**Background**

Rehabilitation clinics retrain walking in adults after stroke or spinal cord injury. By hand, this takes two therapists moving the legs, and the session ends when they tire. A maker of clinic equipment wants a treadmill exoskeleton gait trainer. Powered leg orthoses walk the patient's legs on a treadmill while an overhead support takes part of the body weight.

**Goals**

- Serve adults from 1.50 to 1.85 m tall and up to 135 kg.
- Fit hip-to-knee lengths from 350 to 450 mm and hip widths from 350 to 470 mm. The ankle support must adjust by at least 70 mm.
- Walk at up to 3 km/h, with 40° of hip swing and 60° of knee bend.
- Take up to 65 kg off the patient during walking. The relief may change by no more than 30 N either way as the body rises and falls by 20 mm either way.
- Let a wheelchair up to 700 mm wide come in from behind to the place under the support. Lift the patient from there by at least 0.9 m.
- Provide handrails, and one screen each for patient and therapist.

**Constraints**

- In training, the machine fits a floor area of 3.6 x 2.2 m under a 2.8 m ceiling. It weighs at most 1,000 kg.
- Mains: 220 V and 1,000 W, with the patient's side isolated.
- Anyone must be able to stop belt and legs at once. Neither may run while the access is open, but the lift must still work then.
- If power fails, a hanging patient can be lowered at no more than 0.3 m/s.
- Screens have VESA 100 mounts.
- Volume is 60 a year. The maker is a sheet-metal, welding and machining shop. It buys no injection moulds or press tools for this run, and its mills can't take a welded frame.

The designer's answer:

## What a 135 kg walker asks for

The patient with a 3.5 kg spreader pulls the rope with 138.5 x 9.81 = 1,359 N. I allow twice that for a stumble.

At 3 km/h a stride takes about 1.3 s, so the body bobs at 1.54 Hz. A bob of 20 mm either way peaks at 0.19 m/s.

Hip height is about 0.53 of stature, so the hips stand 795 to 981 mm over the belt.

## Choices that shape the machine

| Question | Chosen | Alternative, and why it loses |
|---|---|---|
| Overhead support | One column beside the belt, with a boom | A portal needs a second column, where the therapist stands on the far side |
| Getting in | Leg frame on a gate that opens 155° | At 90° the crossbeam's middle stops 186 mm from the belt's middle, over the ramp |
| Weight relief | Springs on a moving sheave, preload set by motor | A 65 kg counterweight adds 65 x 1.87 m/s² = 122 N each way. A force-controlled winch would have to follow 0.19 m/s, and this one tops out at 0.196 |
| Pelvis height | Parallelogram | A vertical slide runs truer, but needs a guarded rail longer than its travel behind the patient |
| Joint drive | Ball screw along the limb | A motor on the hip axis reaches 331 + 26 + 120 = 477 mm from the middle at the widest setting. The handrail grip starts at 465, and there is no gearbox yet |

## A boom load that stays inside the feet

The rope hangs over the belt's middle, inside the nine feet, so its load can't tip the machine. The column stands 995 mm away and is turned to face the rope. A stumble bends it with 2,718 N x 0.995 m = 2.7 kN m. Even if its four 60 x 60 x 6 posts bend separately, that is about 35 MPa before holes. The mass limit leaves room for mild steel, so the welded frames need no aluminium.

## Lifting, and relieving while walking

One 5 mm rope runs from the drum, under the relief sheave, over two boom sheaves and down.

- **Winch:** 1,359 N x 0.05 m = 68 N m, against 89 rated. Lift is 1,100 mm. The drum also takes up the 200 mm that a raised relief sheave pays out.
- **Relief:** between least preload and full preload at mid stroke, two 2.2 N/mm springs stretch by 350 mm. The sheave halves their pull: 2 x 2.2 x 350 / 2 = 770 N.
- **Bob:** the sheave moves half as far as the patient, so the rope changes by 1.1 N/mm, or 22 N for 20 mm.
- **Power failure:** a handle lifts the winch brake. A centrifugal brake on the motor then holds 3,200 to 3,700 rpm, which through 80:1 is 0.21 to 0.24 m/s.

## Hips that float under the rope

The 320 mm links keep the pelvis upright. The hip axis lies 52 mm behind the rope with the links 35° up. Over the standing heights above, it stays within 9 mm of the plumb line.

Two 540 N gas springs push the lower link's 115 mm tail. With the link level they are compressed to about 595 N each and lift 2 x 595 x 115/320 = 428 N. A trim cord of 10 to 40 N makes up the rest of the frame and legs, estimated at 460 N.

A plunger locks the links 35° up, near the top of their travel, while the gate swings. A removable pin limits depth, so that the shanks stay off the belt.

## Driving hip and knee

All four actuators share one head with a 16:20 toothed belt and a 16 x 5 ball screw; the servo is 400 W at the hip and 200 W at the knee. I take the screw at 90%.

**Hip.** The heaviest leg is about 21.7 kg, centred 0.44 m down; I allow 8 kg at 0.4 m for the orthosis. Holding it needs 80 N m at 40° forward and 53 N m at 25° back. Upright, the lever is 69 mm, so 120 N m takes 1,734 N of thrust and 1.23 N m from a 1.27 N m motor. At 25° back the lever shrinks to 47 mm and still gives 81 N m. The motor could peak at 240 N m, but the drive's current limit holds it to 160 upright, 173 where the lever is longest and 108 at 25° back. Swinging the leg through 40° in 0.55 s takes at most about 8 kg m² x 11.4 rad/s² = 91 N m. Two guide blocks 60 mm apart take the 173 N m as 2.9 kN each.

**Knee.** Swinging the shank through 60° and back in 0.55 s needs about 343°/s and, at 1.1 kg m², 75 N m. The drive gives 400°/s. Its peak is 107 N m when straight and about 137 at 60°.

**Belt.** At a friction of 0.15 the patient drags with 199 N, or 8 N m at the roller. The drive gives 20 N m and 240 rpm, which is 3.6 km/h on the 80 mm roller.

The legs have no brakes, so a therapist can move them without power.

## Fitting different bodies

Square 29.7 mm bars slide in 40 mm tubes and index every 10 mm. Cranks set the width. Cuffs slide on 14 mm rods and come off for other sizes.

At the shortest thigh, the hip's rated torque puts 120/0.215 = 558 N on the thigh cuff. Its 169 mm offset bends the rod with about 450 MPa inside the bend, against 340 at a 410 mm thigh, so the rod is hardened to 36 HRC.

## Making sixty a year

| Pieces | Material | Process, and what it asks |
|---|---|---|
| Treadmill, column, gate frames | S235 | Sawn and laser-cut, welded; shims take up errors, hinge lugs are reamed after welding |
| Panels, hood | DC01 | Laser-cut, bent or rolled; oversize screw holes |
| Carrier sides, trusses, mast | 6061, 12 mm | Laser-cut flat, holes drilled, reamed or tapped in a jig |
| Joint blocks, drive housings | 6061 | Milled from plate; corners suit the cutter |
| Push tubes, trunnion blocks | 7075 | Turned; milled |
| Sheaves, drum | C45 | Turned, rope grooves cut |
| Handrails | S355 tube, 32 x 4 | Bent at R70; one shape serves both sides |
| Cuff rods | 42CrMo4 | Bent soft, then hardened |
| Cuff shells | PA12 | Sintered, so strap loops and rod boss need no mould |
| Leg covers | ABS | Vacuum-formed halves with 3° draft; 4 mm sheet thins to 2.5 |

Motors, screws, bearings, guides, gas springs, plungers, drives and power supplies are bought. The control board and joint boards are built to our own layouts.

## Power across a hinge

An isolating transformer feeds 48 V and 24 V supplies under the hood. The leg drives sit behind the carrier, so only supply, enable and bus lines cross the gate hinge, besides the stop button's coiled cord. Conduits loop to each leg, and the leg motors unplug at the actuator.

The stop button drops both contactors. If the light barrier did so too, a wheelchair in its beam would stop the lift. The safety relay is therefore set so that gate switch and light barrier disable only belt and legs, and the lift still works with the gate open.

## Building and servicing it

1. Weld the treadmill frame and bolt on the outriggers.
2. Lower in deck and rollers, already inside the endless belt.
3. Add the post with the patient's screen, then the column with relief unit and winch, the boom, and the column's rear panel and doors.
4. Hang and shim the gate, then fit pelvis frame and legs.
5. Lay the harnesses, then fit covers, the therapist's screen, handrails and ramp.

The hood lifts off with one earth lead attached. The boom lid and the column's outer door unscrew. The front panel comes off after the desk arm; the rear panel is held behind the gate's hinge bracket.

## Verdicts

The model that follows still lacks stop buttons at the right handrail and the desk, a longer ramp with a cover for the rear roller, and handrails that clear full hip flexion and are stronger at their index holes. All of these hold up its release, and so does the cuff rods' fatigue life, which is still to be worked out.

| Target | Result |
|---|---|
| 135 kg lift, 0.9 m | Met by calculation: 68 of 89 N m, 1,100 mm |
| Stature 1.50 to 1.85 m | Met: hips float from 681 mm up to 1,079; the spreader's bar clears 2,031 mm over the belt, its hooks about 1,930 |
| Thigh, ankle, hip width | Met: 340 to 470, 80 of travel, 310 to 530 mm |
| 3 km/h | Met by calculation: 3.6; leg heating to be tested |
| Hip 40°, knee 60° | Met: 65° and 85°; the tallest patients get 45° at the hip, but only 20° of it forward, because the controller ends flexion there near the locked height. This shortens their step |
| 65 kg relief, 30 N | 770 N less 34 for the spreader and 22 for the bob leaves 73 kg; 22 N change, which leaves 8 N for friction. Two boom sheaves at 2% each take 0.04 x 672 = 27 N, so the springs alone would miss the 30 N by 19. The relief motor therefore follows the rope's pull through each bob, at 0.1 of its 0.2 m/s. The load pin in the first boom sheave can't feel 0.03 x 672 = 20 N of the friction, which leaves 10 N for lag, or 10/22/(2π x 1.54) = 0.047 s. Spring rate, friction and lag to be tested |
| 700 mm wheelchair | Not met: it fits between the sides, with the ramp 860 wide and the latch arm 392 from the middle, but the ramp is too steep |
| Handrails, two VESA 100 screens | Screens met. Handrails not met: both are there, but they need a new bend and stronger index holes |
| 3.6 x 2.2 x 2.8 m | Met: about 3.22 x 1.92 x 2.53 |
| 1,000 kg | Met by calculation: about 900 |
| 220 V, 1,000 W, isolated | Isolation met by the transformer. 1,000 W not shown: estimated mean drive load 580 W, and the buffer covers peaks, but the two supplies can give 750 + 200 = 950 W before their own losses and the transformer's. All loads and losses must be summed and the drive supply's current limit set to suit; to be tested |
| Stop and access interlock | Not met: the one stop button, on the left handrail, is 2 x 483 = 966 mm from a therapist at the right handrail. That rail and the desk need one each, reach to be tested. Still to be worked out are the way of the right rail's cord round the leg carrier, and the places of both buttons in the stop loop, which now takes one, and how quickly belt and legs stop once the contactors drop, which also needs a test. Gate switch and light beam cut only belt and legs, so the lift still works |
| Lowering at 0.3 m/s | 0.24 at most; to be tested |
| 60 a year, no moulds or press tools | Met; only simple forming tools |

Trade-offs and weak spots:

- There is one rope and no second load path. Rope and end fittings must therefore hold 8 x 1,359 N = 10.9 kN, and a bending test must set the rope's replacement interval.
- The 11.5° ramp is steep and needs an attendant. At 1 in 12 its 192 mm rise takes 2.3 m, so a longer aluminium ramp must replace it, in sections that lift off for training. A fixed cover must then guard the rear roller, which the ramp now hides. Sections and cover are still to be worked out.
- The open gate reaches about 1.9 m from the belt's middle, beyond the training footprint.
- Near the locked height, only the controller keeps the knees off the handrails. The rails need a new bend that clears full hip flexion, still to be worked out.
- The depth pin must be set by hand to suit the leg length. In case it is set wrongly, the controller stops belt and legs by the height sensor before the shanks touch. For that the therapist also keys in the leg length, and whether the stop comes in time is to be tested.
- At the hip's capped peak the toothed belt pulls 129 N; its rating must be confirmed with the supplier.
- At the 240 N m that the hip's motor could give, a thigh cuff loaded alone would bring its rod to about 900 MPa, near yield. The drives' current limit, with 173 N m at most, keeps it to 450 x 173/120 = 650 MPa. A calf cuff loaded alone by the knee's 146 N m mid-range peak bends its rod harder, with 146/0.13 x 0.137 = 154 N m or about 730 MPa. These are peaks, but every stride bends the rods again, so the fatigue life of the chromed rods must be worked out before release, and the rods made thicker if it falls short.
- Half the heaviest patient's weight on a turned-in handrail tip presses its index hole with about 340 MPa, also near yield. The wall there must be doubled, but inside a wall of 8 mm the holes, 73° apart, would run into one another. New places for them are still to be worked out.

design.py (build123d, millimetres) builds the pieces and their assembly, and ends with product, the parts list, where each made piece names the folder of its shop programs. Its other words: bodies: what moves as one, the first standing still; joins: how the copies of a body hold; joints: a tree, each at 0 in the pose drawn; stops: copies that meet at the end of a range; loops: pins that close a linkage; couples: gears, screws, belts and cables; springs: their two ends; cables: drawn only; order: each copy with the way it comes from, and how far; show: about six seconds of the product at work; slings: cloth or cord fast to two bodies; carries: the load of its use; yearly: how many are made in a year; spec: the ratings, loads, sizes and flows of such a product; drives: what moves each axis; tools: tool points with their payload; harnesses: wires and cables with their ends, holds and runs, cut to length; tolerances: datums, sizes and fits that matter, by piece. Part 1 of 7:

FILE: design.py
"""Treadmill exoskeleton gait trainer: treadmill, column and boom with weight relief, gate, pelvis frame and two powered legs."""

import math
from contextlib import contextmanager
from functools import cache

from build123d import *


# The patient faces -x. The origin is on the floor under the patient's rope.

# Treadmill
BASE_HALF, SKIRT_Z, SKIRT_TOP, SKIRT_T, RAIL_Z = 435, 20, 196, 2, 200
BEAM_W, BEAM_H, BEAM_WALL, BEAM_Z, BEAM_X, BOLT_SLEEVE_D = 60, 100, 6, 40, (-1255, 880), 22
BEAM_Y, BEAM_TOP = BASE_HALF - SKIRT_T - BEAM_W / 2, BEAM_Z + BEAM_H
INNER_HALF = BEAM_Y - BEAM_W / 2
CROSS_X, FOOT_Y, CUSHION_X = (-1225, -640, 160, 560, 850), 345, (-560, 45, 650)
DECK_X, DECK_T, DECK_TOP, LAMINATE_T = (-680, 770), 24, 190, 1
RAIL_X, RAIL_IN, STRIP_Y, STRIP_T = (-679, 810), 338, (375, 422), 3
RAIL_OUT = BASE_HALF - SKIRT_T - 2  # the rails sink with the deck, inside the skirts
ROLLER_D, ROLLER_L, ROLLER_X, AXLE_D, AXLE_L = 80, 736, (-745, 830), 20, 850
ROLLER_Z = DECK_TOP - ROLLER_D / 2
BELT_W, BELT_T, FINGER_GAP = 670, 2, 6
BELT_MOTOR, DRIVE_BELT_Y, SMALL_PULLEY, LARGE_PULLEY = (-948, 321, 120), 349, 40, 100
RIB_PITCH, RIB_DEPTH, RIB_FLOOR, RIB_ANGLE = 2.34, 2.1, 0.5, 40  # ISO 9982 PJ
RIB_Z, PULLEY_SCREW_Z = [(k - 3.5) * RIB_PITCH for k in range(8)], 13
MOTOR_FEET = [(BELT_MOTOR[0] + dx, BELT_MOTOR[1] - 42) for dx in (-53, 53)]
TRAY_X, TRAY_TOP = (-1195, -670), 55
HOOD_X, HOOD_TOP, HOOD_R, HOOD_T, HOOD_SCREW_Z = (-1340, -680), 211, 85, 3, 58
HOOD_HALF = BASE_HALF + 1
HOOD_SCREWS = {-1: (-1190, -700), 1: (-1230, -1160, -1070, -700)}
POST_AT, POST_D, POST_Z, POST_FOOT, POST_FOOT_R, POST_FOOT_Z = (-1238, 374), 95, (172, 1024), (-1135, 215), (100, 55), (203, 218)
POST_PLATE, POST_BOLT_CIRCLE, POST_SEAT_Z = (126, 112), 130, BEAM_TOP + 20
RAMP_X, RAMP_TOP, RAMP_L, RAMP_ANGLE, RAMP_HALF, RAMP_T = (812, 900), 199, 965, 11.5, 430, 4
RAMP_BARS, RAMP_SCREW_X = (26, 350, 675, 820), 858

# Outriggers, column and boom. The column's own x points away from the rope, its y to the rear.
COLUMN_R, COLUMN_TURN, COLUMN_W, COLUMN_Z = 995, -53, 350, (143, 2372)
COLUMN_HALF, PANEL_T, UPRIGHT_W = COLUMN_W / 2, 2, 60
UPRIGHT_AT = COLUMN_HALF - PANEL_T - UPRIGHT_W / 2
FOOT_T, HEAD_T, SHELF_T, SHELF_Z, SHIM_T = 25, 20, 12, (560, 1900), 2
FLANGE_BOLTS = [(i * a, k * b) for a, b in ((55, 140), (140, 55)) for i in (-1, 1) for k in (-1, 1)]
PANEL_SCREW_Z, PANEL_SCREW_Y, DOOR_SCREW_Y = (260, 1400, 2260), 155, 128
OUTRIGGER_REAR, OUTRIGGER_BOLTS, STUB_BOLTS, BOLT_Z, DUCT_X = 844, (260, 380, 490, 760), (620, 760), 78, (-1010, 435)
SOLE_Z, TABLE_Z, OUTRIGGER_FEET, STEP_SCREWS = (22, 42), (118, 143), ((120, -115), (120, 135)), ((720, -560), (800, -690))
STEP_Z, STUB_X, STUB_Y, BARRIER_AT, SKIRT_SCREW_X = 170, (520, 800), 640, (735, 472), (-535, -65)
SLOT_X, STROKE_SLOT, PRELOAD_SLOT = -20, (1637, 1765), (706, 1037)
RELEASE_AT = (-58, 1218)
BOOM_H, BOOM_NOSE, BOOM_FLOOR, BOOM_WALL, BOOM_LID = 155, 45, 12, 4, 2
LID_SCREWS, LID_PLUG = [(-1023, 0), (-325, -80), (-270, -135), (-270, 135), (-195, 22), (105, -150), (105, 150)], 148
SHEAVE_D, SHEAVE_Z, ROPE_D, BALANCE_Y, BALANCE_DROP, TRUMPET_R = 110, 70, 5, 76, -630, 20
GROOVE_R, GROOVE_FLARE, GUARD_GAP = 0.53 * ROPE_D, 45, 1.5  # rope grooves to ISO 16625
BELL_D, BELL_THROAT, BELL_R, BELL_ANGLE = 28, 12, 60, 24
ROD_D, RELIEF_ROD_X, SPRING_X, SPRING_D, SPRING_WIRE, HOOK_SEAT, COLLAR_T = 16, 90, 48, 44.6, 5.6, 25.5, 13
STROKE_Z, STROKE, PRELOAD_Z, PRELOAD_RANGE, SLIDE_T = 1650, 100, 900, (-180, 120), 20
DRUM_D, DRUM_Y, DRUM_PITCH, DRUM_ANCHOR, DRUM_KEY = 100, (-32, 49), 6, 37, (8, 15.8)
DRUM_CHAMFER = 2.5  # down to the floor of the groove, which runs out there
DRUM_TURNS = 6.75  # on the drum when the empty spreader is right up
WINCH_AT = (-(SHEAVE_D + DRUM_D) / 2, 0, 1987)
SPRING_L = STROKE_Z - PRELOAD_Z - SLIDE_T - 2 * HOOK_SEAT
PANEL_Y, PANEL_Z, CHASSIS_T, CHASSIS_HALF = -45, (1070, 1620), 4, 112
HOIST, TAKE_UP = 1100, 2 * STROKE  # a hanging patient lifts the relief sheave, and the winch takes up the rope that this pays out
SPREADER_Z, SPREADER_L, SPREADER_NUT_Z, HOOK_X, HOOK_DROP = 2248, 444, -11, 83, 27

# Gate and carrier
GATE_AT, GATE_OPEN, GATE_TUBE, GATE_Z = (957, -715), 155, 80, (980, 1150, 1280)  # only at 155 degrees are legs and handrails clear of the ramp
GATE_PANEL_T, GATE_SCREW_Y, LID_SCREW_Y, HINGE_T, DISC_PIN_R = 1.5, (-146, -605), (-380, -580), 20, 48
GATE_ENDS = (GATE_Z[0] - GATE_TUBE / 2, GATE_Z[2] + GATE_TUBE / 2)
GATE_BOLT_Z, BRACKET_BOLT_Z = (1045, 1215), (950, 1130, 1310)
CARRIER_IN, CARRIER_T, CARRIER_X, CARRIER_Z, CASE_X = 60, 12, (850, 985), (682, 1450), 1132
CARRIER_OUT = CARRIER_IN + CARRIER_T
CARRIER_KNEE, CARRIER_SLOPE = (852, 1340), 44
CARRIER_PIVOTS, LINK_L, LINK_ANGLE, LINK_W, LINK_T, RISE_RANGE = ((899, 1342), (820, 975)), 320, 35, 70, 30, (-75, 2)
HANDRAIL_Y, HANDRAIL_Z, HANDRAIL_D, HANDRAIL_R = 483, 1160, 32, 70
HANDRAIL_ROOT, HANDRAIL_CORNER, HANDRAIL_TIP = 415, -115, (-182, 135, 1268)
HANDRAIL_WALL, HANDRAIL_SEAT, HANDRAIL_BORE, RAIL_FLANGE_T = 4, 255, HANDRAIL_D + 0.2, 12
RAIL_SLIDE, RAIL_LOCK_X, RAIL_LOCK_LIFT, GRIP_GAP = 220, 648, 10, 25  # a rail is turned upright and pushed this far into its arm before the gate swings
RAIL_TURN = round(math.degrees(math.atan2(HANDRAIL_Y - HANDRAIL_TIP[1], HANDRAIL_TIP[2] - HANDRAIL_Z)))
STOP_BUTTON_X = -8

# Pelvis frame
CROSSBEAM_X, CROSSBEAM_Z, CROSSBEAM_HALF = (388, 468), (1363, 1433), 262
WIDTH_RANGE = (-25, 85)  # 310 to 530 between the side pads; at the narrowest, set right in, the thigh cuffs stay 4 apart
GUIDE_X, GUIDE_Y, GUIDE_MIDDLE, GUIDE_L, GUIDE_SCREW_Y, CARRIAGE_T = (398, 458), 140, 150, 220, (-90, -30, 30, 90), 12
LEAD_SCREW, NUT_ARM_W, NUT_ARM_T, CRANK_PIN_Z = (sum(CROSSBEAM_X) / 2, sum(CROSSBEAM_Z) / 2), 16, 15, 13
NUT_ARM_X = LEAD_SCREW[0]
NUT_ARM_Y = CROSSBEAM_HALF - WIDTH_RANGE[1] - NUT_ARM_T / 2
MAST_T, MAST_Z, TRUSS_SCREW_Z = 12, (1260, 1828), (1329, 1469, 1530)
MAST_FOOT_HALF, MAST_FOOT_TOP, MAST_FOOT_SCREW_Z = 120, 1312, 1286
BARREL_AT, BARREL_D, BARREL_WALL, BARREL_FLAT = (486, 1212), 70, 10, 4
BACK_PAD, HIP_PAD, PAD_X, PAD_T, PAD_BLEND = (170, 270, 1620, 100), (240, 165, 1303, 110), 250, 50, 13  # width, height, z, travel
STEM_X, STEM_KNOB_X, MAST_SLOT_Z = 308, 322, (1585, 1785)
STEM_SLEEVES = {"Back": (33, 48), "Hip": (42, 60)}  # diameter, pitch of the flange's bolts

# Legs. Hip sizes count from the hip axis, knee and shank sizes from the knee axis.
HIP_X, HIP_Y, HIP_Z = 52, 246, 1262
THIGH, THIGH_RANGE, SHANK, SHANK_RANGE = 410, (340, 470), 320, (280, 360)
HIP_RANGE, KNEE_RANGE = (-25, 40), (0, 85)
TUBE, TUBE_WALL, BAR, BLOCK_W, LEVER_T, CHEEK_T = 40, 5, 29.7, 38, 6, 5
HIP_BEARING, KNEE_BEARING, ROLLER_BEARING = (20, 27, 42, 12), (15, 20.4, 32, 9), (20, 28.6, 47, 14)  # 6004, 6002, 6204: bore, inner ring, outside, width
SHEAVE_BEARING, SHEAVE_W, SEAT_FIT = (12, 19.5, 37, 17), 21, 0.02  # 4301; the seats of outer rings (N7) and dowel pins are this much under size
HIP_BEAM_X, HIP_BEAM_Z = (-30, 390), (36, 61)
HIP_ANCHOR, HIP_LUG, KNEE_ANCHOR, KNEE_LUG = (372, -33), (36, -66), (-44, 200), (-41, 37)
HIP_STOP_R, KNEE_STOP_R = 33, 27
JOINT_WASHER_T, SHAFT_THREAD_L = 5, 11
HEAD_Z, HEAD_SCREW_Z, SLEEVE_Z, SHANK_Z, SHANK_SCREW_Z = (-102, -37), (-50, -85), (34, 236), (-237, -30), (-39, -67)
THIGH_PIN_Z, SHANK_PIN_Z, INDEX_PITCH = SLEEVE_Z[1] - 10, SHANK_Z[0] + 10, 10
HIP_BLOCK_SCREW_X, HIP_CHEEK_SCREWS, KNEE_CHEEK_SCREWS, TENON_SCREW_Z = (-18, 30, 62), ((326, 48), (342, 48)), ((8, 187), (8, 172)), (42, 57)
HIP_CHEEK_DOWELS, KNEE_CHEEK_DOWELS = ((312, 48), (368.5, 48)), ((8, 202), (8, 157))  # they take the actuators' thrust, at 55 MPa at its peak
CARRIAGE_SCREWS, SPOT_FACE = [(x, y) for x in (356, 381) for y in (-9, 9)], 1.5
BRACKET_SCREWS = [(0, 41), (0, 50)]
BOARD_HOLE, BOARD_Y, BOARD_T, JOINT_BOARD = (48, 11), 34, 1.6, ((-8, 66), (-15, 15))
JOINT_HOLES = [(BOARD_HOLE[0], s * BOARD_HOLE[1]) for s in (-1, 1)]
JOINT_PLUGS = {"J1": ((62, -7), ["+5V", "GND", "ANGLE", "FORCE", "GND"]), "J2": ((62, 7), ["+5V", "GND", "SIG-", "SIG+"])}
COVER_HALF, COVER_T, COVER_BLEND, COVER_DRAFT, COVER_SEAM = 45, 2.5, 19, 3, 0.4
COVER_SHEET = 4  # it thins to COVER_T over the tool
HIP_COVER = [(-57, 22, 45), (-39, 72, 28), (402, 68, 24), (402, -64, 26), (290, -94, 300), (22, -125, 50)]
KNEE_COVER = [(-113, 222, 42), (29, 222, 24), (36, 75, 200), (50, -54, 46), (-98, -54, 50), (-130, 42, 200)]
HIP_COVER_SCREWS, KNEE_COVER_SCREW, KNEE_COVER_TIE, GRIP_AT = ((104, 42), (290, 42)), (-10, 160), (-76, 4), (368, 10)
HIP_OPENINGS = [((-80, 100), (-135, 0), 36), ((85, 140), (-135, -90), 20), ((322, 410), (55, 80), 46), ((335, 396), (-110, -50), 12)]  # x, z, half width: thigh, its plunger, carriage, conduit
KNEE_OPENINGS = [((-30, 60), (-70, 26), 32), ((-36, 40), (206, 235), 46), ((-4, 45), (186, 235), 46), ((-74, -56), (206, 230), 21)]  # shank, collar, hip cover at the shortest thigh, cable
OPENING_R, CONDUIT_D = 6, 19.2
VENT_X, VENT_Z, VENT_W = (152, 240), range(-70, -10, 10), 4
CUFFS = {"Thigh": (125, 58, 140, 102), "Calf": (-130, 56, 108, 96), "Ankle": (-297, 42, 130, 92)}  # height, outside radius, inboard of the leg, depth of the shell
CUFF_X = {"Thigh": 14, "Calf": 8, "Ankle": 4}  # behind the leg's line
CUFF_T, CUFF_TIP, CUFF_BLEND, LINER_T, LINER_INSET = 4, 5, 1.5, 4, 2
CUFF_ROD_D, CUFF_ROD_Y, CUFF_ROD_R, CUFF_ROD_END, CUFF_BOSS, CUFF_BOSS_L, CUFF_LEVER_Y = 14, 29, 28, 52, 11, 68, 24
CUFF_ROD_FLATS, ROD_BLOCK_H, ROD_BLOCK_L, CUFF_NUT_Z, CUFF_NUT_T, CUFF_SHIFT, CUFF_GROOVE = 11, 21.5, 36, 11, 3.2, (-15, 5), 1.5
THIGH_BLOCK_X, THIGH_WING_X, ROD_STOP_D = (-20, 17, 29), 10, 3
ROD_WINDOW, ROD_WINDOW_R = ((THIGH_BLOCK_X[1], 42), (CUFFS["Thigh"][0] - 12.5, CUFFS["Thigh"][0] + 12.5), 19), 3.5
CUFF_ROD_AHEAD = {"Thigh": 15, "Calf": 66, "Ankle": 76}
ROD_STOP_X = -CUFF_ROD_AHEAD["Thigh"] - ROD_STOP_D / 2
STRAPS = {"Thigh": (32, 25, 60, 6), "Calf": (38, 3, 57, 3), "Ankle": (38, 3, 43, 3)}  # width, droop, and the bow's radius and lead before the shell's middle
STRAP_T, STRAP_PILE, STRAP_SEAM, STRAP_TAIL = 2, 0.5, 118, 220  # the sewn end and the free tail reach so far round from the back
LOOP_OUT, LOOP_ANGLE, LOOP_BAR, LOOP_ARM_T = 19, 62, 8, 5
LEVER_TURN = {"Thigh": -45, "Calf": 90, "Ankle": 90}
ROD_BLOCK_SCREWS = [(x, z) for x in (-10, 10) for z in (-13, 13)]
SIDE_PAD, SIDE_PAD_AT, SIDE_PAD_T, WEBBING_W, WEBBING_T, WEBBING_AHEAD, BUCKLE_Y = (125, 92), (58, -16), 14, 50, 2, 48, -135
WEBBING_Z, TAIL_GAP, TAIL_END, SIDE_PLATE_Y = 3, 5, 130, (46, 52)
SIDE_POSTS, BELT_SCREWS = ((46, 20), (64, 6)), [(-16, WEBBING_Z + z) for z in (-14, 14)]
FOOT_BAR_Z, FOOT_BAR_T, FOOT_ROD_X, FOOT_ROD_L, FOOT_ROD_D = -164, 10, -182, 200, 12
FOOT_BAR_SCREWS, FOOT_BAR_DOWELS = ([(x, FOOT_BAR_Z + z) for x in row for z in (3, -27)] for row in ((-10, 10), (0,)))

# Screw actuator, along its own z from the anchor pin, the motor toward +x
ROD_END_L, CELL_END, CAP_END, MOTOR_FACE, HOUSING_END, SCREW_END, RETAINER_T = 36, 52, 80, 88, 100, 245, 4
MOTOR_X, MOTOR_D, MOTOR_PCD, MOTOR_PULLEY, SCREW_PULLEY, PULLEY_Z = 42.4, 52, 38, 24.3, 30.7, (61, 79)  # HTD 5M, 16 and 20 teeth
TIMING_BELT_W, PULLEY_RECESS_D, PULLEY_NUT_Z, MOTOR_SHAFT_L = 15, 20, 67, 25
MOTOR_L = (120, 90)  # hip, knee
DRIVE_SCREWS = [(x, y) for x in (-15, 10) for y in (-22, 22)]
NUT_D, NUT_L, NOSE_D, NOSE_L, PUSH_TUBE_L, SCREW_LEAD = 28, 30, 24, 12, 138, 5
JAM_NUT_T, MOTOR_SHIFT = 4, (-1.2, 0.8)

# Screens
SCREEN_W, SCREEN_H, SCREEN_T, VESA = 535, 320, 45, 100
DESK_SCREEN, TRAY_EDGE, TRAY_TILT, TRAY_L, TRAY_W = (441, -1123, 1386), 1092, 10, 200, 274
DESK_ARM_Z, DESK_ARM_Y, DESK_ARM_T, DESK_T = (1150, 1230), -1185, 8, 6
POST_TURN, STEM_KNEE, STEM_LEAN, STEM_L, STEM_TOP = -37, (-10, 0, 1100), 4, 250, 85

STEEL, SHEET = "mild steel S235", "steel DC01"
ALU, PROFILE, STAINLESS, ACETAL, BRONZE = "aluminium 6061-T6", "aluminium 6063-T6", "stainless steel 304", "acetal (POM)", "phosphor bronze"
STRONG_STEEL, ALLOY_STEEL, STRONG_ALU, SHEET_ALU = "structural steel S355", "alloy steel 42CrMo4", "aluminium 7075-T6", "aluminium 5052-H32"
WHITE, GLOSS, SILVER, ZINC, BLACK = "#ecece7 paint", "#f1f1f5 plastic", "aluminium", "zinc steel", "black plastic"

X, Y, Z, ORIGIN = Vector(1, 0, 0), Vector(0, 1, 0), Vector(0, 0, 1), (0, 0, 0)
ADD, CUT, KEEP = Mode.ADD, Mode.SUBTRACT, Mode.INTERSECT
BOTH = (-1, 1)
WORLD = Location()
COLUMN = Rot(0, 0, COLUMN_TURN) * Pos(COLUMN_R, 0, 0)
RAMP = Pos(RAMP_X[1], 0, RAMP_TOP) * Rot(0, RAMP_ANGLE, 0)

# Electric units: length, width and height, and their places under the hood, in the column and behind the carrier
UNITS = {"Servo drive": (118, 76, 34), "Drive supply": (240, 115, 41), "Logic supply": (110, 82, 30), "Mains filter": (80, 50, 40), "Host computer": (150, 110, 50), "Scene player": (130, 110, 32), "Hat rail": (210, 35, 7.5), "Buffer module": (150, 80, 60)}
TRAY_UNITS = [(name, Pos(x, y, TRAY_TOP) * Rot(0, 0, turn)) for name, x, y, turn in (("Mains filter", -1100, 275, 0), ("Drive supply", -1125, -105, 90), ("Logic supply", -1120, -305, 0), ("Hat rail", -975, -130, 90), ("Servo drive", -850, -60, 90), ("Buffer module", -845, 150, 90))]
TRANSFORMER_AT, INLET_AT, RAIL_DEVICES = (-1105, 130), (-1050, 422, 172), (("Breaker", 78), ("Contactor", 30), ("Contactor", -20), ("Safety relay", -70))
PANEL_UNITS = [(name, Pos(0, PANEL_Y, z) * Rot(90, 0, turn)) for name, z, turn in (("Servo drive", 1125, 0), ("Host computer", 1420, 0), ("Servo drive", 1565, 180))]
CONTROL_BOARD, CONTROL_HOLES = Pos(0, PANEL_Y, 1260) * Rot(90, 0, 0), [(x, y) for x in (-45, 45) for y in (-30, 30)]
CONTROL_SIZE = ((-50, 50), (-35, 35))
EARTH_STUDS = [(-1110, 335), (-1035, 235), (-1040, 45), (-1040, -190), (-1155, 320)]  # for the inlet, filter, drive supply, logic supply and hood
HOOD_STUD, SADDLE_PITCH, INLET_PLATE_T = (-1200, HOOD_T - HOOD_HALF, 192), 22, 3
CONTROL_PLUGS = {  # like plugs differ in their number of pins
    "J1": ((0, -27), ["+24V", "GND", "CANH", "CANL"]),
    "J2": ((27, -27), ["S11", "S12", "S21", "S22", "ARMED"]),
    "J3": ((36, -4), ["S11", "S12", "S21", "S22", None, None]),
    "J4": ((38, 16), ["GND", "UP", "DOWN"]),
    "J5": ((8, 27), [None, "D-", "D+", "GND", None, None, None]),
}
BUS_PLUG, MAINS_PLUG, MOTOR_PLUG, PAIR_PLUG, QUAD_PLUG, STOP_PLUG = "pluggable 5.08 9", "pluggable 5.08 2", "pluggable 5.08 3", "pluggable 3.81 2", "pluggable 3.81 4", "pluggable 3.81 5"
PLUGS = {  # width, height, and how far it stands out
    BUS_PLUG: (45.8, 15, 10), MOTOR_PLUG: (15.3, 15, 10), MAINS_PLUG: (10.2, 15, 10), PAIR_PLUG: (8.4, 11, 10), QUAD_PLUG: (16, 11, 10), STOP_PLUG: (19.8, 11, 10),
    "Micro-Fit 2x2": (6.9, 6.9, 8), "Micro-Fit 2x4": (12.9, 6.9, 8), "Micro-Fit 2x5": (15.9, 6.9, 8), "RJ45": (13.5, 13, 22), "HDMI": (20, 10, 30), "USB-A": (16, 8, 24), "barrel": (9.5, 9.5, 24),
}
SOCKETS = {  # plug and mouth of each socket; it faces +z unless a way out follows
    "Servo drive": {"in": (BUS_PLUG, (30, 26, 34)), "out": (BUS_PLUG, (-30, 26, 34)), "motor": (MOTOR_PLUG, (-35, -26, 34)), "feedback": ("Micro-Fit 2x4", (-8, -26, 34)), "sensors": ("Micro-Fit 2x5", (18, -26, 34)), "logic": ("Micro-Fit 2x2", (42, -26, 34))},
    "Mains filter": {"line": (MAINS_PLUG, (25, 0, 40)), "load": (MAINS_PLUG, (-25, 0, 40))},
    "Drive supply": {"mains": (MAINS_PLUG, (100, -38, 41)), "through": (MAINS_PLUG, (-100, 38, 41)), "out": (MAINS_PLUG, (-20, -38, 41))},
    "Logic supply": {"mains": (MAINS_PLUG, (-40, 28, 30)), "relay": (PAIR_PLUG, (10, 28, 30)), "drives": (PAIR_PLUG, (40, 28, 30)), "player": (PAIR_PLUG, (-35, -28, 30)), "host": (PAIR_PLUG, (30, -28, 30))},
    "Buffer module": {"in": (MAINS_PLUG, (-55, 22, 60)), "out": (MAINS_PLUG, (-55, -12, 60))},
    "Contactor": {"coil": (QUAD_PLUG, (0, 0, 84))},
    "Safety relay": {
        "stop": (STOP_PLUG, (-11, -34, 70)), "barrier": (QUAD_PLUG, (12, -34, 70)), "supply": (PAIR_PLUG, (-10, 34, 70)), "enable": (PAIR_PLUG, (12, 34, 70)),
        "coil 1": (QUAD_PLUG, (11, -10, 84)), "coil 2": (QUAD_PLUG, (11, 10, 84)), "gate": (QUAD_PLUG, (-11, -10, 84)), "reset": (PAIR_PLUG, (-11, 10, 84)),
    },
    "Host computer": {"network": ("RJ45", (25, -35, 50)), "power": ("barrel", (0, -35, 50)), "video": ("HDMI", (55, 35, 50)), "outlet": ("barrel", (28, 35, 50)), "usb": ("USB-A", (-35, -35, 50))},
    "Scene player": {name: (plug, (x, 55, 18), Y) for name, plug, x in (("network", "RJ45", -45), ("power", "barrel", -22), ("outlet", "barrel", 22), ("video", "HDMI", 46))},
    "Screen": {"video": ("HDMI", (100, -85, 12), -Y), "power": ("barrel", (70, -85, 12), -Y)},
}
LEG_DRIVES = [Pos(CARRIER_X[1], 0, z) * Rot(0, 90, 0) for z in (810, 970, 1160, 1320)]

PIECES = {}


# ---------------------------------------------------------------- Features


def piece(**entry):
    """Enters the piece in the parts list under its function's name."""

    def enter(function):
        folder = function.__name__.removeprefix("make_")
        PIECES[folder.replace("_", " ").capitalize()] = entry if "bought" in entry else {"folder": folder, **entry}
        return cache(function)

    return enter


def made(material, finish, **more):
    return piece(material=material, finish=finish, **more)


def bought(name, finish="steel", grams=None, **more):
    return piece(bought=name, finish=finish, **({"grams": grams} if grams else {}), **more)


def thread(d, start, way, length, male=False, pitch=None):
    pitch = pitch or {3: 0.5, 4: 0.7, 5: 0.8, 6: 1, 8: 1.25, 10: 1.5, 12: 1.75, 16: 2}[d]
    return {"male": male, "d": d, "pitch": pitch, "from": list(Vector(start)), "to": list(Vector(start) + way * length)}


def polar(r, angle, centre=(0, 0)):
    return centre[0] + r * math.cos(math.radians(angle)), centre[1] + r * math.sin(math.radians(angle))


def point(frame, at):
    return (frame * Pos(*at)).position


def heading(frame, way):
    return point(frame, way) - frame.position


def aim(at, way, x_dir=None):
    """The place whose z runs along way."""
    return Plane(origin=at, x_dir=x_dir, z_dir=way).location


def outline(corners):
    """A sketch through corners (u, v) or (u, v, radius)."""
    with BuildSketch(mode=Mode.PRIVATE) as sketch:
        Polygon(*[c[:2] for c in corners], align=None)
        for u, v, r in (c for c in corners if len(c) == 3 and c[2]):
            fillet(sketch.vertices().sort_by_distance((u, v, 0))[0], r)
    return sketch.sketch


def span(size):
    return sorted(size) if isinstance(size, (tuple, list)) else (-size / 2, size / 2)


def rect(u, v, r=0):
    """A rectangle; each size is (from, to), or a width about the middle."""
    (u0, u1), (v0, v1) = span(u), span(v)
    return outline([(u0, v0, r), (u1, v0, r), (u1, v1, r), (u0, v1, r)])


def lobe(a, ra, b, rb):
    """Two circles and their tangents: a slot, an arm or a belt's run."""
    turn, spread = math.degrees(math.atan2(b[1] - a[1], b[0] - a[0])), math.degrees(math.acos((ra - rb) / math.dist(a, b)))
    with BuildSketch(mode=Mode.PRIVATE) as sketch:
        with BuildLine():
            first = ThreePointArc(polar(ra, turn + spread, a), polar(ra, turn + 180, a), polar(ra, turn - spread, a))
            second = ThreePointArc(polar(rb, turn - spread, b), polar(rb, turn, b), polar(rb, turn + spread, b))
            Line(first @ 1, second @ 0)
            Line(second @ 1, first @ 0)
        make_face()
    return sketch.sketch


def slot(a, b, width):
    return lobe(a, width / 2, b, width / 2)


def arc_slot(r, start, sweep, width):
    with BuildSketch(mode=Mode.PRIVATE) as sketch:
        with BuildLine(mode=Mode.PRIVATE):
            arc = CenterArc((0, 0), r, start, sweep)
        SlotArc(arc, width)
    return sketch.sketch


def folded(path, t, r):
    """The section of a bent sheet: path is one face, the thickness lies to its left, r is the inside radius (a corner may give its own)."""
    spots = [Vector(p[:2]) for p in path]
    left = [Z.cross((b - a).normalized()) for a, b in zip(spots, spots[1:])]
    near, far = [], []
    for given, p, before, after in zip(path, spots, left[:1] + left, left + left[-1:]):
        q, turn, inside = p + (before + after) * (t / (1 + before.dot(after))), before.cross(after).Z, given[2] if len(given) > 2 else r
        near.append((p.X, p.Y, turn and inside + t * (turn > 0)))
        far.append((q.X, q.Y, turn and inside + t * (turn < 0)))
    return outline(near + far[::-1])


def slab(sketch, axis, size, mode=ADD):
    """Extrudes a sketch along an axis. It is drawn in y z for X, in x z for Y, in x y for Z."""
    start, end = span(size)
    plane = Plane.YZ if axis == X else Plane.XZ if axis == Y else Plane.XY
    extrude(Pos(axis * start) * (plane * sketch), end - start, dir=axis, mode=mode)


def block(x, y, z, mode=ADD):
    slab(rect(x, y), Z, z, mode)


def boss(d, start, way, length, mode=ADD):
    with Locations(aim(start, way)):
        Cylinder(d / 2, length, align=(Align.CENTER, Align.CENTER, Align.MIN), mode=mode)


def turned(profile, at=WORLD, mode=ADD):
    """Revolves corners (radius, z) about the z of a place."""
    revolve(at * (Plane.XZ * outline(profile)), Axis(at.position, heading(at, Z)), mode=mode)


def ring(outside, bore, z, at=WORLD):
    low, high = span(z)
    turned([(bore / 2, low), (outside / 2, low), (outside / 2, high), (bore / 2, high)], at)


def holes(d, mouths, way, depth):
    with Locations(*[aim(m, way) for m in mouths]):
        Cylinder(d / 2, depth, align=(Align.CENTER, Align.CENTER, Align.MIN), mode=CUT)


def blind_holes(d, mouths, way, depth):
    """Holes that end in the drill's point."""
    for mouth in mouths:
        turned([(0, 0), (d / 2, 0), (d / 2, depth), (0, depth + 0.3 * d)], aim(mouth, way), CUT)


def tapped(d, mouths, way, depth):
    """Blind threads, drilled three pitches deeper."""
    pitch = thread(d, ORIGIN, Z, 1)["pitch"]
    core, floor = (d - pitch) / 2, depth + 3 * pitch
    for mouth in mouths:
        turned([(0, 0), (d / 2, 0), (d / 2, depth), (core, depth), (core, floor), (0, floor + 0.6 * core)], aim(mouth, way), CUT)


def countersinks(d, mouths, way):
    for mouth in mouths:
        turned([(0, 0), (d / 2, 0), (0, d / 2)], aim(mouth, way), CUT)


def box_tube(u, v, wall, r, axis, length):
    (u0, u1), (v0, v1) = span(u), span(v)
    slab(rect(u, v, r), axis, length)
    slab(rect((u0 + wall, u1 - wall), (v0 + wall, v1 - wall), max(r - wall, 0)), axis, length, CUT)


def bent(path, r, d, bore=0):
    """Round bar or tube along a path with bends of radius r."""
    with BuildLine(mode=Mode.PRIVATE) as line:
        FilletPolyline(*path, radius=r)
    with BuildSketch(Plane(path[0], z_dir=Vector(path[1]) - Vector(path[0])), mode=Mode.PRIVATE) as section:
        Circle(d / 2)
        if bore:
            Circle(bore / 2, mode=CUT)
    sweep(section.sketch, line.wire())


def at_x(x, spots):
    return [(x, y, z) for y, z in spots]


def at_y(y, spots):
    return [(x, y, z) for x, z in spots]


def at_z(z, spots):
    return [(x, y, z) for x, y in spots]


def grid(u, v):
    """Every pair of two lists; a single number is a pitch about the middle."""
    return [(a, b) for a in (u if isinstance(u, (tuple, list)) else span(u)) for b in (v if isinstance(v, (tuple, list)) else span(v))]


def bolt_circle(d, centre=(0, 0)):
    return [polar(d / 2, 45 + 90 * k, centre) for k in range(4)]


def ears(name, at, z=0):
    """The two fixing holes of an electric unit."""
    return [point(at, (x, 0, z)) for x in span(UNITS[name][0] + 11)]


def saddle_holes(at, up, along, depth):
    """Threads for a cable saddle."""
    holes(3, [point(aim(at, up, along), (0, y, 0)) for y in span(SADDLE_PITCH)], -up, depth)


def hexagon(across):
    return outline([polar(across / math.sqrt(3), 60 * k) for k in range(6)])


# ---------------------------------------------------------------- Standard parts

STANDARDS = {"Cap screw": "ISO4762", "Button screw": "ISO7380", "Countersunk screw": "ISO10642", "Set screw": "ISO4026", "Locknut": "ISO7040", "Thin nut": "ISO4035", "Washer": "ISO7089"}
WASHER, LOCK_WASHER_T, LUG_T, STUD_FLANGE_T = {4: (4.3, 9, 0.8), 5: (5.3, 10, 1)}, 0.6, 0.8, 1
CAP_HEAD = {3: (5.5, 2.5), 4: (7, 3), 5: (8.5, 4), 6: (10, 5), 8: (13, 6), 10: (16, 8), 12: (18, 10), 16: (24, 14)}  # head, key
NUT = {5: (8, 4.7, 6.2), 8: (13, 6.8, 9.2), 10: (16, 8.4, 11.4), 12: (18, 10.8, 14.4)}  # across flats, hexagon, with its insert


@cache
def make_screw(kind, d, length):
    head, key = CAP_HEAD[d]
    shank = [(0, -length), (0.4 * d, -length), (d / 2, 0.1 * d - length)]
    rim = {3: 5.7, 4: 7.6, 5: 9.5}.get(d, 1.75 * d) / 2
    top, crown = {
        "Cap screw": (d, [(d / 2, 0), (head / 2, 0), (head / 2, 0.9 * d), (0.45 * head, d)]),
        "Button screw": (0.55 * d, [(d / 2, 0), (rim, 0), (rim, 0.1 * d), (0.8 * rim, 0.36 * d), (0.45 * d, 0.55 * d)]),
        "Countersunk screw": (0, [(d / 2, -0.62 * d), (1.12 * d, 0)]),
        "Set screw": (0, [(d / 2, 0)]),
    }[kind]
    with BuildPart() as p:
        turned([*shank, *crown, (0, top)])
        slab(hexagon(key if kind == "Cap screw" else 0.55 * d), Z, (top - 0.4 * d, top), CUT)
    return p.part


@cache
def make_nut(kind, d):
    across, high, insert = NUT[d]
    with BuildPart() as p:
        slab(hexagon(across), Z, (0, d / 2 if kind == "Thin nut" else high))
        if kind == "Locknut":
            boss(0.9 * across, ORIGIN, Z, insert)
        holes(d, [ORIGIN], Z, insert)
    return p.part


def sleeve(outside, bore, z):
    with BuildPart() as p:
        ring(outside, bore, z)
    return p.part


@cache
def make_washer(d):
    bore, outside, thick = WASHER[d]
    return sleeve(outside, bore, (0, thick))


def flanged_bush(outside, bore, length, flange, flange_t):
    """The flange stands on z = 0, the shank below it."""
    with BuildPart() as p:
        turned([(bore / 2, -length), (outside / 2 - 0.5, -length), (outside / 2, 1 - length), (outside / 2, 0), (flange / 2, 0), (flange / 2, flange_t), (bore / 2, flange_t)])
    return p.part


def inner_ring(size):
    return sleeve(size[1], size[0], (0, size[3]))


def outer_ring(size):
    return sleeve(size[2], size[1], (0, size[3]))


def plunger_body(pin, screw, reach, barrel=None):
    high = barrel or pin
    with BuildPart() as p:
        slab(hexagon(screw + 2), Z, (0, high))
        boss(screw, ORIGIN, -Z, reach)
        holes(pin, [(0, 0, high)], -Z, high + reach)
    return p.part


def plunger_pin(pin, reach, knob):
    with BuildPart() as p:
        turned([(0, -reach), (pin / 2 - 0.5, -reach), (pin / 2, 0.5 - reach), (pin / 2, pin), (pin, pin), (pin, pin + 8), (knob / 2, pin + 11), (knob / 2, pin + 18, 4), (0, pin + 18)])
    return p.part


@bought("index plunger M12x1.5, 6 mm pin, spring-loaded", "stainless steel", 12, threads=[thread(12, ORIGIN, -Z, 8, True, 1.5)])
def make_plunger_body():
    return plunger_body(6, 12, 8)


@bought("index plunger M12x1.5, 6 mm pin, spring-loaded", "stainless steel", 16)
def make_plunger_pin():
    return plunger_pin(6, 20, 22)


@bought("serrated lock washer DIN 6798 A5", grams=0.3)
def make_lock_washer():
    return sleeve(10, 5.3, (0, LOCK_WASHER_T))


@bought("earth stud M5x12 for stud welding, with a 12 mm contact flange", grams=3, material=STEEL, threads=[thread(5, Z * 12, -Z, 10, True)])
def make_earth_stud():
    with BuildPart() as p:
        boss(5, ORIGIN, Z, 12)
        boss(12, ORIGIN, Z, STUD_FLANGE_T)  # kept bare of paint; the ring terminal bears on it
    return p.part


@bought("weld nut DIN 929 M8", grams=6, material=STEEL, threads=[thread(8, ORIGIN, Z, 6.5)])
def make_weld_nut():
    with BuildPart() as p:
        slab(hexagon(14), Z, (0, 6.5))
        holes(8, [ORIGIN], Z, 6.5)
    return p.part


@bought("ribbed end plug for tube 25 x 3", "white plastic", 4, material="HDPE")
def make_tube_plug():
    with BuildPart() as p:
        turned([(0, -11), (9, -11), (9.53, -10), (9.53, 0), (12.5, 0), (12.5, 4, 2), (0, 4)])
    return p.part


@bought("wing screw M6x16", BLACK, 10, threads=[thread(6, ORIGIN, Z, 16, True)])
def make_wing_screw():
    """Its tip is the origin."""
    with BuildPart() as p:
        turned([(0, 0), (2.4, 0), (3, 0.6), (3, 16), (7, 16), (6, 30), (0, 30)])
        slab(outline([(-7, 19), (7, 19), (21, 26, 3), (21, 36, 4), (-21, 36, 4), (-21, 26, 3)]), Y, 6)
    return p.part


# ---------------------------------------------------------------- Treadmill frame


def side_beam(s):
    outer = s * (BASE_HALF - SKIRT_T)
    with BuildPart() as p:
        box_tube((s * INNER_HALF, outer), (BEAM_Z, BEAM_TOP), BEAM_WALL, 10, X, BEAM_X)
        holes(8, at_z(BEAM_TOP, grid(CUSHION_X, [s * BEAM_Y])), -Z, BEAM_WALL)
        holes(5, at_y(outer, grid(HOOD_SCREWS[s], [HOOD_SCREW_Z])), -Y * s, BEAM_WALL)
        bolts = grid(STUB_BOLTS if s > 0 else OUTRIGGER_BOLTS, [BOLT_Z])
        holes(13, at_y(outer, bolts), -Y * s, BEAM_WALL)
        holes(BOLT_SLEEVE_D + 0.2, at_y(s * INNER_HALF, bolts), Y * s, BEAM_WALL)
        if s < 0:  # the cables run inside this beam
            holes(50, [(DUCT_X[0], -INNER_HALF, BOLT_Z + 10)], -Y, BEAM_WALL)
            holes(50, [(DUCT_X[1], outer, BOLT_Z)], Y, BEAM_WALL)
    return p.part


@made(STEEL, WHITE)
def make_left_beam():
    return side_beam(-1)


@made(STEEL, WHITE)
def make_right_beam():
    return side_beam(1)


@made(STEEL, WHITE)
def make_bolt_sleeve():
    """Carries an outrigger bolt's force across the hollow beam."""
    return sleeve(BOLT_SLEEVE_D, BOLT_SLEEVE_D - 8, (0, BEAM_W))


@made(STEEL, WHITE)
def make_cross_tube():
    with BuildPart() as p:
        box_tube(BEAM_W, (BEAM_Z, BEAM_Z + BEAM_W), BEAM_WALL, 10, Y, 2 * INNER_HALF)
        holes(BOLT_SLEEVE_D + 0.2, at_z(BEAM_Z, grid([0], 2 * FOOT_Y)), Z, BEAM_WALL)
    return p.part


@made(STEEL, WHITE)
def make_thread_boss():
    """Welded flush into a tube whose wall is too thin for M12."""
    return sleeve(BOLT_SLEEVE_D, 12, (-20, 0))


def side_skirt(s):
    with BuildPart() as p:
        slab(rect((RAIL_X[0], BEAM_X[1] + 5), (SKIRT_Z, SKIRT_TOP)), Y, (s * BASE_HALF, s * (BASE_HALF - SKIRT_T)))
        holes(14, at_y(s * BASE_HALF, grid(STUB_BOLTS if s > 0 else OUTRIGGER_BOLTS, [BOLT_Z])), -Y * s, SKIRT_T)
        if s < 0:
            holes(52, [(DUCT_X[1], -BASE_HALF, BOLT_Z)], Y, SKIRT_T)
    return p.part


@made(SHEET, WHITE)
def make_left_skirt():
    return side_skirt(-1)


@made(SHEET, WHITE)
def make_right_skirt():
    return side_skirt(1)


@made(STEEL, WHITE)
def make_axle_bracket():
    """The axle is lowered onto the beam before it, and a bolt draws it toward +x. At the rear its top carries the ramp."""
    top, low = RAMP_TOP - RAMP_T - ROLLER_Z, -AXLE_D / 2
    with BuildPart() as p:
        slab(outline([(22, low), (42, low), (42, 14, 4), (66, 26, 4), (66, top, 2), (11, top, 2), (11, 0.2 - low, 2), (22, 0.2 - low, 4)]), Y, 20)
        holes(9, [(42, 0, 0)], -X, 20)
        tapped(8, [(RAMP_SCREW_X - ROLLER_X[1], 0, top)], -Z, 16)
    return p.part


@made(STEEL, WHITE)
def make_motor_tray():
    with BuildPart() as p:
        block(TRAY_X, 2 * INNER_HALF, (TRAY_TOP - 5, TRAY_TOP))
        holes(8.5, at_z(TRAY_TOP, [*MOTOR_FEET, TRANSFORMER_AT]), -Z, 5)
        holes(4, [ear for name, at in TRAY_UNITS for ear in ears(name, at)], -Z, 5)
    return p.part


@made(STEEL, WHITE)
def make_inlet_plate():
    """Holds the mains inlet on the frame, so that no mains lead goes to the hood."""
    x, y, z = INLET_AT
    with BuildPart() as p:
        slab(outline([(x - 42, BEAM_TOP), (x + 42, BEAM_TOP), (x + 42, z + 24, 5), (x - 42, z + 24, 5)]), Y, (y - INLET_PLATE_T, y))
        slab(Pos(x, z) * rect(48, 28), Y, (y - INLET_PLATE_T, y), CUT)
        holes(3, [(x + dx, y, z) for dx in span(60)], -Y, INLET_PLATE_T)
    return p.part


@bought("levelling foot M12x40, 60 mm pad", "black rubber", 150, material="steel", threads=[thread(12, (0, 0, 16), Z, 40, True)])
def make_levelling_foot():
    with BuildPart() as p:
        turned([(0, 0), (28, 0), (28, 7), (10, 16), (6, 16), (6, 56), (0, 56)])
    return p.part

# ---------------------------------------------------------------- Rollers, deck and belt drive

BELT_DRIVE = "servo motor 48 V 750 W 2.4 Nm with encoder and planetary gearbox 5:1"


@made(STEEL, ZINC)
def make_roller_tube():
    return sleeve(ROLLER_D, ROLLER_D - 10, ROLLER_L - 8)


@made(STEEL, ZINC)
def make_roller_end():
    seat = (ROLLER_BEARING[2] - SEAT_FIT) / 2
    with BuildPart() as p:
        turned([(seat + 0.5, 0), (ROLLER_D / 2, 0), (ROLLER_D / 2, -4), (34.9, -4), (34.9, -29), (33.9, -30), (20, -30), (20, -14), (seat, -14), (seat, -0.5)])
    return p.part


@made("steel C45", ZINC)
def make_roller_axle():
    with BuildPart() as p:
        boss(AXLE_D, (0, -AXLE_L / 2, 0), Y, AXLE_L)
        holes(8, at_x(-AXLE_D / 2, grid(2 * BEAM_Y, [0])), X, AXLE_D)
    return p.part


@bought("BEARING 6204")
def make_roller_bearing_inner():
    return inner_ring(ROLLER_BEARING)


@bought("BEARING 6204")
def make_roller_bearing_outer():
    return outer_ring(ROLLER_BEARING)


@bought("grip ring, a spring clip for a plain 20 mm shaft", grams=5)
def make_axle_collar():
    return sleeve(28, AXLE_D, (0, 2))


@made(ALU, SILVER)
def make_roller_pulley():
    r, mouth = LARGE_PULLEY / 2, RIB_FLOOR / 2 + RIB_DEPTH * math.tan(math.radians(RIB_ANGLE / 2))
    grooves = [corner for z in RIB_Z for corner in ((r, z - mouth), (r - RIB_DEPTH, z - RIB_FLOOR / 2), (r - RIB_DEPTH, z + RIB_FLOOR / 2), (r, z + mouth))]
    with BuildPart() as p:
        turned([(ROLLER_D / 2 + 0.1, -11), (r - 0.5, -11), (r, -10.5), *grooves, (r, 18.5), (r - 0.5, 19), (ROLLER_D / 2 + 0.1, 19)])
        for way in (X, Y):
            holes(5, [way * r + Z * PULLEY_SCREW_Z], -way, 11)
    return p.part


@bought("ribbed pulley 8 PJ 40 mm, 19 mm bore with keyway", grams=170, threads=[thread(6, X * 12, X, 8)])
def make_drive_pulley():
    with BuildPart() as p:
        ring(SMALL_PULLEY, 19, 24)
        block((0, 12.3), 6, 24, CUT)
        holes(6, [ORIGIN], X, SMALL_PULLEY / 2)
    return p.part


@bought("ribbed belt 8 PJ 635", "black rubber", 45, material="rubber")
def make_drive_belt():
    a, b = (BELT_MOTOR[0], BELT_MOTOR[2]), (ROLLER_X[0], ROLLER_Z)
    with BuildPart() as p:
        slab(lobe(a, SMALL_PULLEY / 2 + 2, b, LARGE_PULLEY / 2 + 2), Y, 19)
        slab(lobe(a, SMALL_PULLEY / 2, b, LARGE_PULLEY / 2), Y, 19, CUT)  # without its ribs
    return p.part


def servo(size, length, pilot, circle, screw, shaft):
    """A square servo below z = 0, with its pilot above."""
    slab(rect(size, size, 6), Z, (20 - length, 0))
    boss(size - 8, ORIGIN, -Z, length)
    boss(pilot - 0.1, ORIGIN, Z, 3)
    holes(shaft + 0.2, [(0, 0, 3)], -Z, 63)
    holes(screw, at_z(0, bolt_circle(circle)), -Z, 14)


@bought(BELT_DRIVE, "black paint", 4950, threads=[thread(6, m, -Z, 14) for m in at_z(0, bolt_circle(90))])
def make_belt_motor():
    with BuildPart() as p:
        servo(80, 240, 70, 90, 6, 19)
    return p.part


@bought(BELT_DRIVE, grams=225)
def make_belt_motor_shaft():
    with BuildPart() as p:
        boss(19, (0, 0, -60), Z, 100)
        block((6, 12), 6, (14, 39))  # parallel key 6 x 6
    return p.part


@made(STEEL, ZINC)
def make_motor_bracket():
    x, y, z = BELT_MOTOR
    with BuildPart() as p:
        slab(folded([(y - 70, TRAY_TOP), (y + 5, TRAY_TOP), (y + 5, z + 50)], 5, 6), X, (x - 70, x + 70))
        holes(70.2, [BELT_MOTOR], Y, 5)
        holes(6.6, at_y(y, bolt_circle(90, (x, z))), Y, 5)
        for u, v in MOTOR_FEET:
            slab(slot((u - 4, v), (u + 4, v), 9), Z, (TRAY_TOP, TRAY_TOP + 5), CUT)
    return p.part


@bought("rubber buffer 40x25, M8 stud and M8 thread", "black rubber", 70, threads=[thread(8, ORIGIN, -Z, 10, True), thread(8, (0, 0, 25), -Z, 15)])
def make_deck_cushion():
    with BuildPart() as p:
        turned([(0, -10), (4, -10), (4, 0), (20, 0), (18, 12.5), (20, 25), (4, 25), (4, 10), (0, 10)])
    return p.part


def deck_layer(top, thick):
    with BuildPart() as p:
        slab(rect(DECK_X, 2 * BASE_HALF - 16, 10), Z, (top - thick, top))
        holes(9, at_z(top, grid(CUSHION_X, 2 * BEAM_Y)), -Z, thick)
    return p.part


@made("plywood", "plywood")
def make_deck():
    return deck_layer(DECK_TOP - LAMINATE_T, DECK_T)


@made("bakelite", BLACK)
def make_deck_laminate():
    """Waxed phenolic face: at a friction of 0.15 the heaviest patient takes 8 N m of the drive's 20."""
    return deck_layer(DECK_TOP, LAMINATE_T)


# ---------------------------------------------------------------- Belt, side rails and hood


@bought("endless running belt 670 x 3400, PVC on polyester", "#26262b rubber", 5400, material="rubber")
def make_running_belt():
    front, rear = grid(ROLLER_X, [ROLLER_Z])
    with BuildPart() as p:
        slab(slot(front, rear, ROLLER_D + 2 * BELT_T), Y, BELT_W)
        slab(slot(front, rear, ROLLER_D), Y, BELT_W, CUT)
    return p.part


def side_rail(s):
    floor = RAIL_Z - STRIP_T + 0.5
    section = [(RAIL_IN, DECK_TOP), (RAIL_OUT, DECK_TOP), (RAIL_OUT, RAIL_Z, 4), (STRIP_Y[1], RAIL_Z), (STRIP_Y[1], floor), (STRIP_Y[0], floor), (STRIP_Y[0], RAIL_Z), (RAIL_IN, RAIL_Z, 4)]
    with BuildPart() as p:
        slab(outline([(s * c[0], *c[1:]) for c in section]), X, RAIL_X)
        mouths = at_z(floor, grid(CUSHION_X, [s * BEAM_Y]))
        holes(9, mouths, -Z, 10)
        countersinks(18, mouths, -Z)
    return p.part


@made(PROFILE, SILVER)
def make_left_rail():
    return side_rail(-1)


@made(PROFILE, SILVER)
def make_right_rail():
    return side_rail(1)


@made("rubber", "#4c5059 rubber")
def make_rail_strip():
    with BuildPart() as p:
        block(RAIL_X, STRIP_Y[1] - STRIP_Y[0] - 0.6, (RAIL_Z - STRIP_T + 0.5, RAIL_Z + 0.5))
    return p.part


@made(SHEET, WHITE)
def make_hood_top():
    (front, rear), (x, y) = HOOD_X, POST_FOOT
    with BuildPart() as p:
        slab(outline([(front, -HOOD_HALF, HOOD_R), (rear, -HOOD_HALF, 3), (rear, HOOD_HALF, 3), (x, HOOD_HALF), (x, y, POST_FOOT_R[0]), (front, y)]), Z, (HOOD_TOP - HOOD_T, HOOD_TOP))
    return p.part


def hood_skirt(path, top, s, r=HOOD_R):
    with BuildPart() as p:
        slab(folded(path, HOOD_T, r - HOOD_T), Z, (SKIRT_Z, top))
        holes(5.5, at_y(s * HOOD_HALF, grid(HOOD_SCREWS[s], [HOOD_SCREW_Z])), -Y * s, HOOD_T)
    return p.part


@made(SHEET, WHITE)
def make_hood_skirt():
    return hood_skirt([(HOOD_X[0], POST_FOOT[1]), (HOOD_X[0], -HOOD_HALF), (HOOD_X[1], -HOOD_HALF)], HOOD_TOP - HOOD_T, -1)


@made(STEEL, WHITE)
def make_hood_lip():
    """Carries a step on the hood to both skirts, and keeps fingers out of the gap over the running belt. The drive belt runs under its window."""
    z = (DECK_TOP + BELT_T + FINGER_GAP, HOOD_TOP - HOOD_T)
    with BuildPart() as p:
        slab(rect((HOOD_X[1] - 142, HOOD_X[1] - 2), 2 * (HOOD_HALF - HOOD_T), 3), Z, z)
        slab(Pos(ROLLER_X[0] - 8, DRIVE_BELT_Y) * rect(76, 50, 6), Z, z, CUT)
    return p.part


@made(SHEET, WHITE)
def make_hood_side():
    with BuildPart() as p:
        add(hood_skirt([(HOOD_X[1], HOOD_HALF), (POST_FOOT[0], HOOD_HALF)], HOOD_TOP - HOOD_T, 1))
        slab(Pos(*INLET_AT[::2]) * rect(54, 30, 3), Y, 900, CUT)  # the mains cord passes this window, and must be pulled before the hood lifts
        for x in range(-940, -720, 20):  # vents
            slab(slot((x, 155), (x, 192), 6), Y, 900, CUT)
    return p.part


@made(SHEET, WHITE)
def make_corner_skirt():
    return hood_skirt([(POST_FOOT[0] - 1, HOOD_HALF), (HOOD_X[0], HOOD_HALF), (HOOD_X[0], POST_FOOT[1] + 1)], POST_FOOT_Z[0], 1, POST_FOOT_R[1])


# ---------------------------------------------------------------- Ramp


def on_ramp(along, above=0):
    spot = point(RAMP, (along, 0, above))
    return spot.X, spot.Z


@made(STEEL, ZINC)
def make_ramp_plate():
    with BuildPart() as p:
        slab(folded([on_ramp(RAMP_L), on_ramp(0), (RAMP_X[0], RAMP_TOP)], RAMP_T, 6), Y, 2 * RAMP_HALF)
        holes(9, at_z(RAMP_TOP, grid([RAMP_SCREW_X], 2 * BEAM_Y)), -Z, RAMP_T)
    return p.part


@made("rubber", "#2b2b30 rubber")
def make_ramp_mat():
    with BuildPart() as p:
        slab(folded([(RAMP_X[0] + 8, RAMP_TOP), on_ramp(0), on_ramp(RAMP_L)], 3, 6 + RAMP_T), Y, 2 * RAMP_HALF - 2)
        holes(17, at_z(RAMP_TOP, grid([RAMP_SCREW_X], 2 * BEAM_Y)), Z, 3)
    return p.part


@made(STEEL, ZINC)
def make_ramp_bar():
    with BuildPart() as p:
        block(40, 2 * RAMP_HALF, 25)
        for s in BOTH:
            tapped(6, [(0, s * RAMP_HALF, 0)], -Y * s, 14)
    return p.part


@made(SHEET_ALU, SILVER)
def make_ramp_cheek():
    start, toe = BEAM_X[1] + 8, on_ramp(RAMP_L)[0] + 6
    with BuildPart() as p:
        slab(outline([(start, RAMP_TOP + 8, 3), (*on_ramp(130, 34), 40), (*on_ramp(RAMP_L - 50, 34), 20), (toe, 8, 3), (toe, 0), (toe - 170, 0, 40), (start, RAMP_TOP - 36, 3)]), Y, 5)
        holes(6.6, at_y(-2.5, [on_ramp(along, -RAMP_T - 12.5) for along in RAMP_BARS]), Y, 5)
    return p.part


# ---------------------------------------------------------------- Outriggers


def by_column(x, y):
    spot = point(COLUMN, (x, y, 0))
    return spot.X, spot.Y


def outrigger_plan(inset):
    """Corners from the treadmill round the column and back."""
    half, along = COLUMN_HALF - inset, heading(COLUMN, X)
    front, rear = by_column(half, -half), by_column(half, half)
    meets = front[0] - (front[1] + BASE_HALF) * along.X / along.Y
    across = heading(COLUMN, Y)
    back = OUTRIGGER_REAR - inset
    return [(meets, -BASE_HALF), front, (back, rear[1] + (back - rear[0]) * across.Y / across.X), (back, -BASE_HALF)]


def skirt_screws(z, inset):
    """Places on the outrigger's front and rear edge, their z pointing out."""
    return [*[COLUMN * aim((x, inset - COLUMN_HALF, z), -Y) for x in SKIRT_SCREW_X[: 1 + (z < SOLE_Z[1])]], aim((OUTRIGGER_REAR - inset, -BASE_HALF - 50, z), X)]


def outrigger_plate(z):
    a, b, c, d = outrigger_plan(3)
    slab(outline([(*a, 2), (*b, 8), (*c, 8), d]), Z, z)
    for at in skirt_screws(sum(z) / 2, 3):
        tapped(6, [at.position], -heading(at, Z), 12)


@made(STEEL, WHITE)
def make_outrigger_sole():
    with BuildPart() as p:
        outrigger_plate(SOLE_Z)
        holes(12, at_z(SOLE_Z[0], [by_column(*at) for at in OUTRIGGER_FEET]), Z, 20)
    return p.part


@made(STEEL, WHITE)
def make_outrigger_top():
    with BuildPart() as p:
        outrigger_plate(TABLE_Z)
        holes(16, at_z(TABLE_Z[0], [by_column(*at) for at in FLANGE_BOLTS]), Z, 25)
        holes(110, at_z(TABLE_Z[0], [by_column(0, 0)]), Z, 25)
        holes(6, at_z(TABLE_Z[0], STEP_SCREWS), Z, 25)
        holes(26, [(BARRIER_AT[0], -BARRIER_AT[1], TABLE_Z[0])], Z, 25)
    return p.part


@made(STEEL, WHITE)
def make_outrigger_flange():
    with BuildPart() as p:
        block((190, OUTRIGGER_REAR - 15), (-BASE_HALF - 20, -BASE_HALF), (SOLE_Z[1], TABLE_Z[0]))
        holes(12, at_y(-BASE_HALF, grid(OUTRIGGER_BOLTS, [BOLT_Z])), -Y, 20)
        holes(50, [(DUCT_X[1], -BASE_HALF, BOLT_Z)], -Y, 20)
    return p.part


@made(STEEL, WHITE)
def make_outrigger_rib():
    with BuildPart() as p:
        block((-230, 150), 20, (SOLE_Z[1], TABLE_Z[0]))
    return p.part


@made(SHEET, WHITE)
def make_outrigger_skirt():
    a, b, c, d = outrigger_plan(0)
    with BuildPart() as p:
        slab(folded([polar(4, COLUMN_TURN, a), b, c, (d[0], d[1] - 1)], 3, 7), Z, (SKIRT_Z, TABLE_Z[1]))
        for at in skirt_screws(sum(SOLE_Z) / 2, 0) + skirt_screws(sum(TABLE_Z) / 2, 0):
            holes(6.6, [at.position], -heading(at, Z), 3)
    return p.part


@made(SHEET, WHITE)
def make_outrigger_cover():
    edge, back, side = COLUMN_HALF + 2, OUTRIGGER_REAR - 12, -BASE_HALF - 1
    lips = [(by_column(-565, -158), by_column(-edge, -158)), ((back, -782), (back, side - 4))]
    with BuildPart() as p:
        slab(outline([*lips[0], by_column(-edge, edge), (back - 16, -788), (back - 16, -782), *lips[1], (back - 16, side - 4), (back - 16, side), (lips[0][0][0] + 6, side), by_column(-565, -154)]), Z, (STEP_Z - 3, STEP_Z))
        for a, b in lips:
            along = Vector(b) - Vector(a)
            plane = Plane((*a, STEP_Z), along.cross(Z), -along)
            extrude(plane * folded([(7, TABLE_Z[1] - STEP_Z), (7, 0), (0, 0)], 3, 3), along.length, dir=along.normalized())
        holes(6.6, at_z(STEP_Z, STEP_SCREWS), -Z, 3)
        barrier_holes(-1)
    return p.part


def barrier_holes(s):
    x, y = BARRIER_AT
    holes(3, [(x + dx, s * y, STEP_Z) for dx in span(70)], -Z, 3)
    holes(14, [(x, s * y, STEP_Z)], -Z, 3)
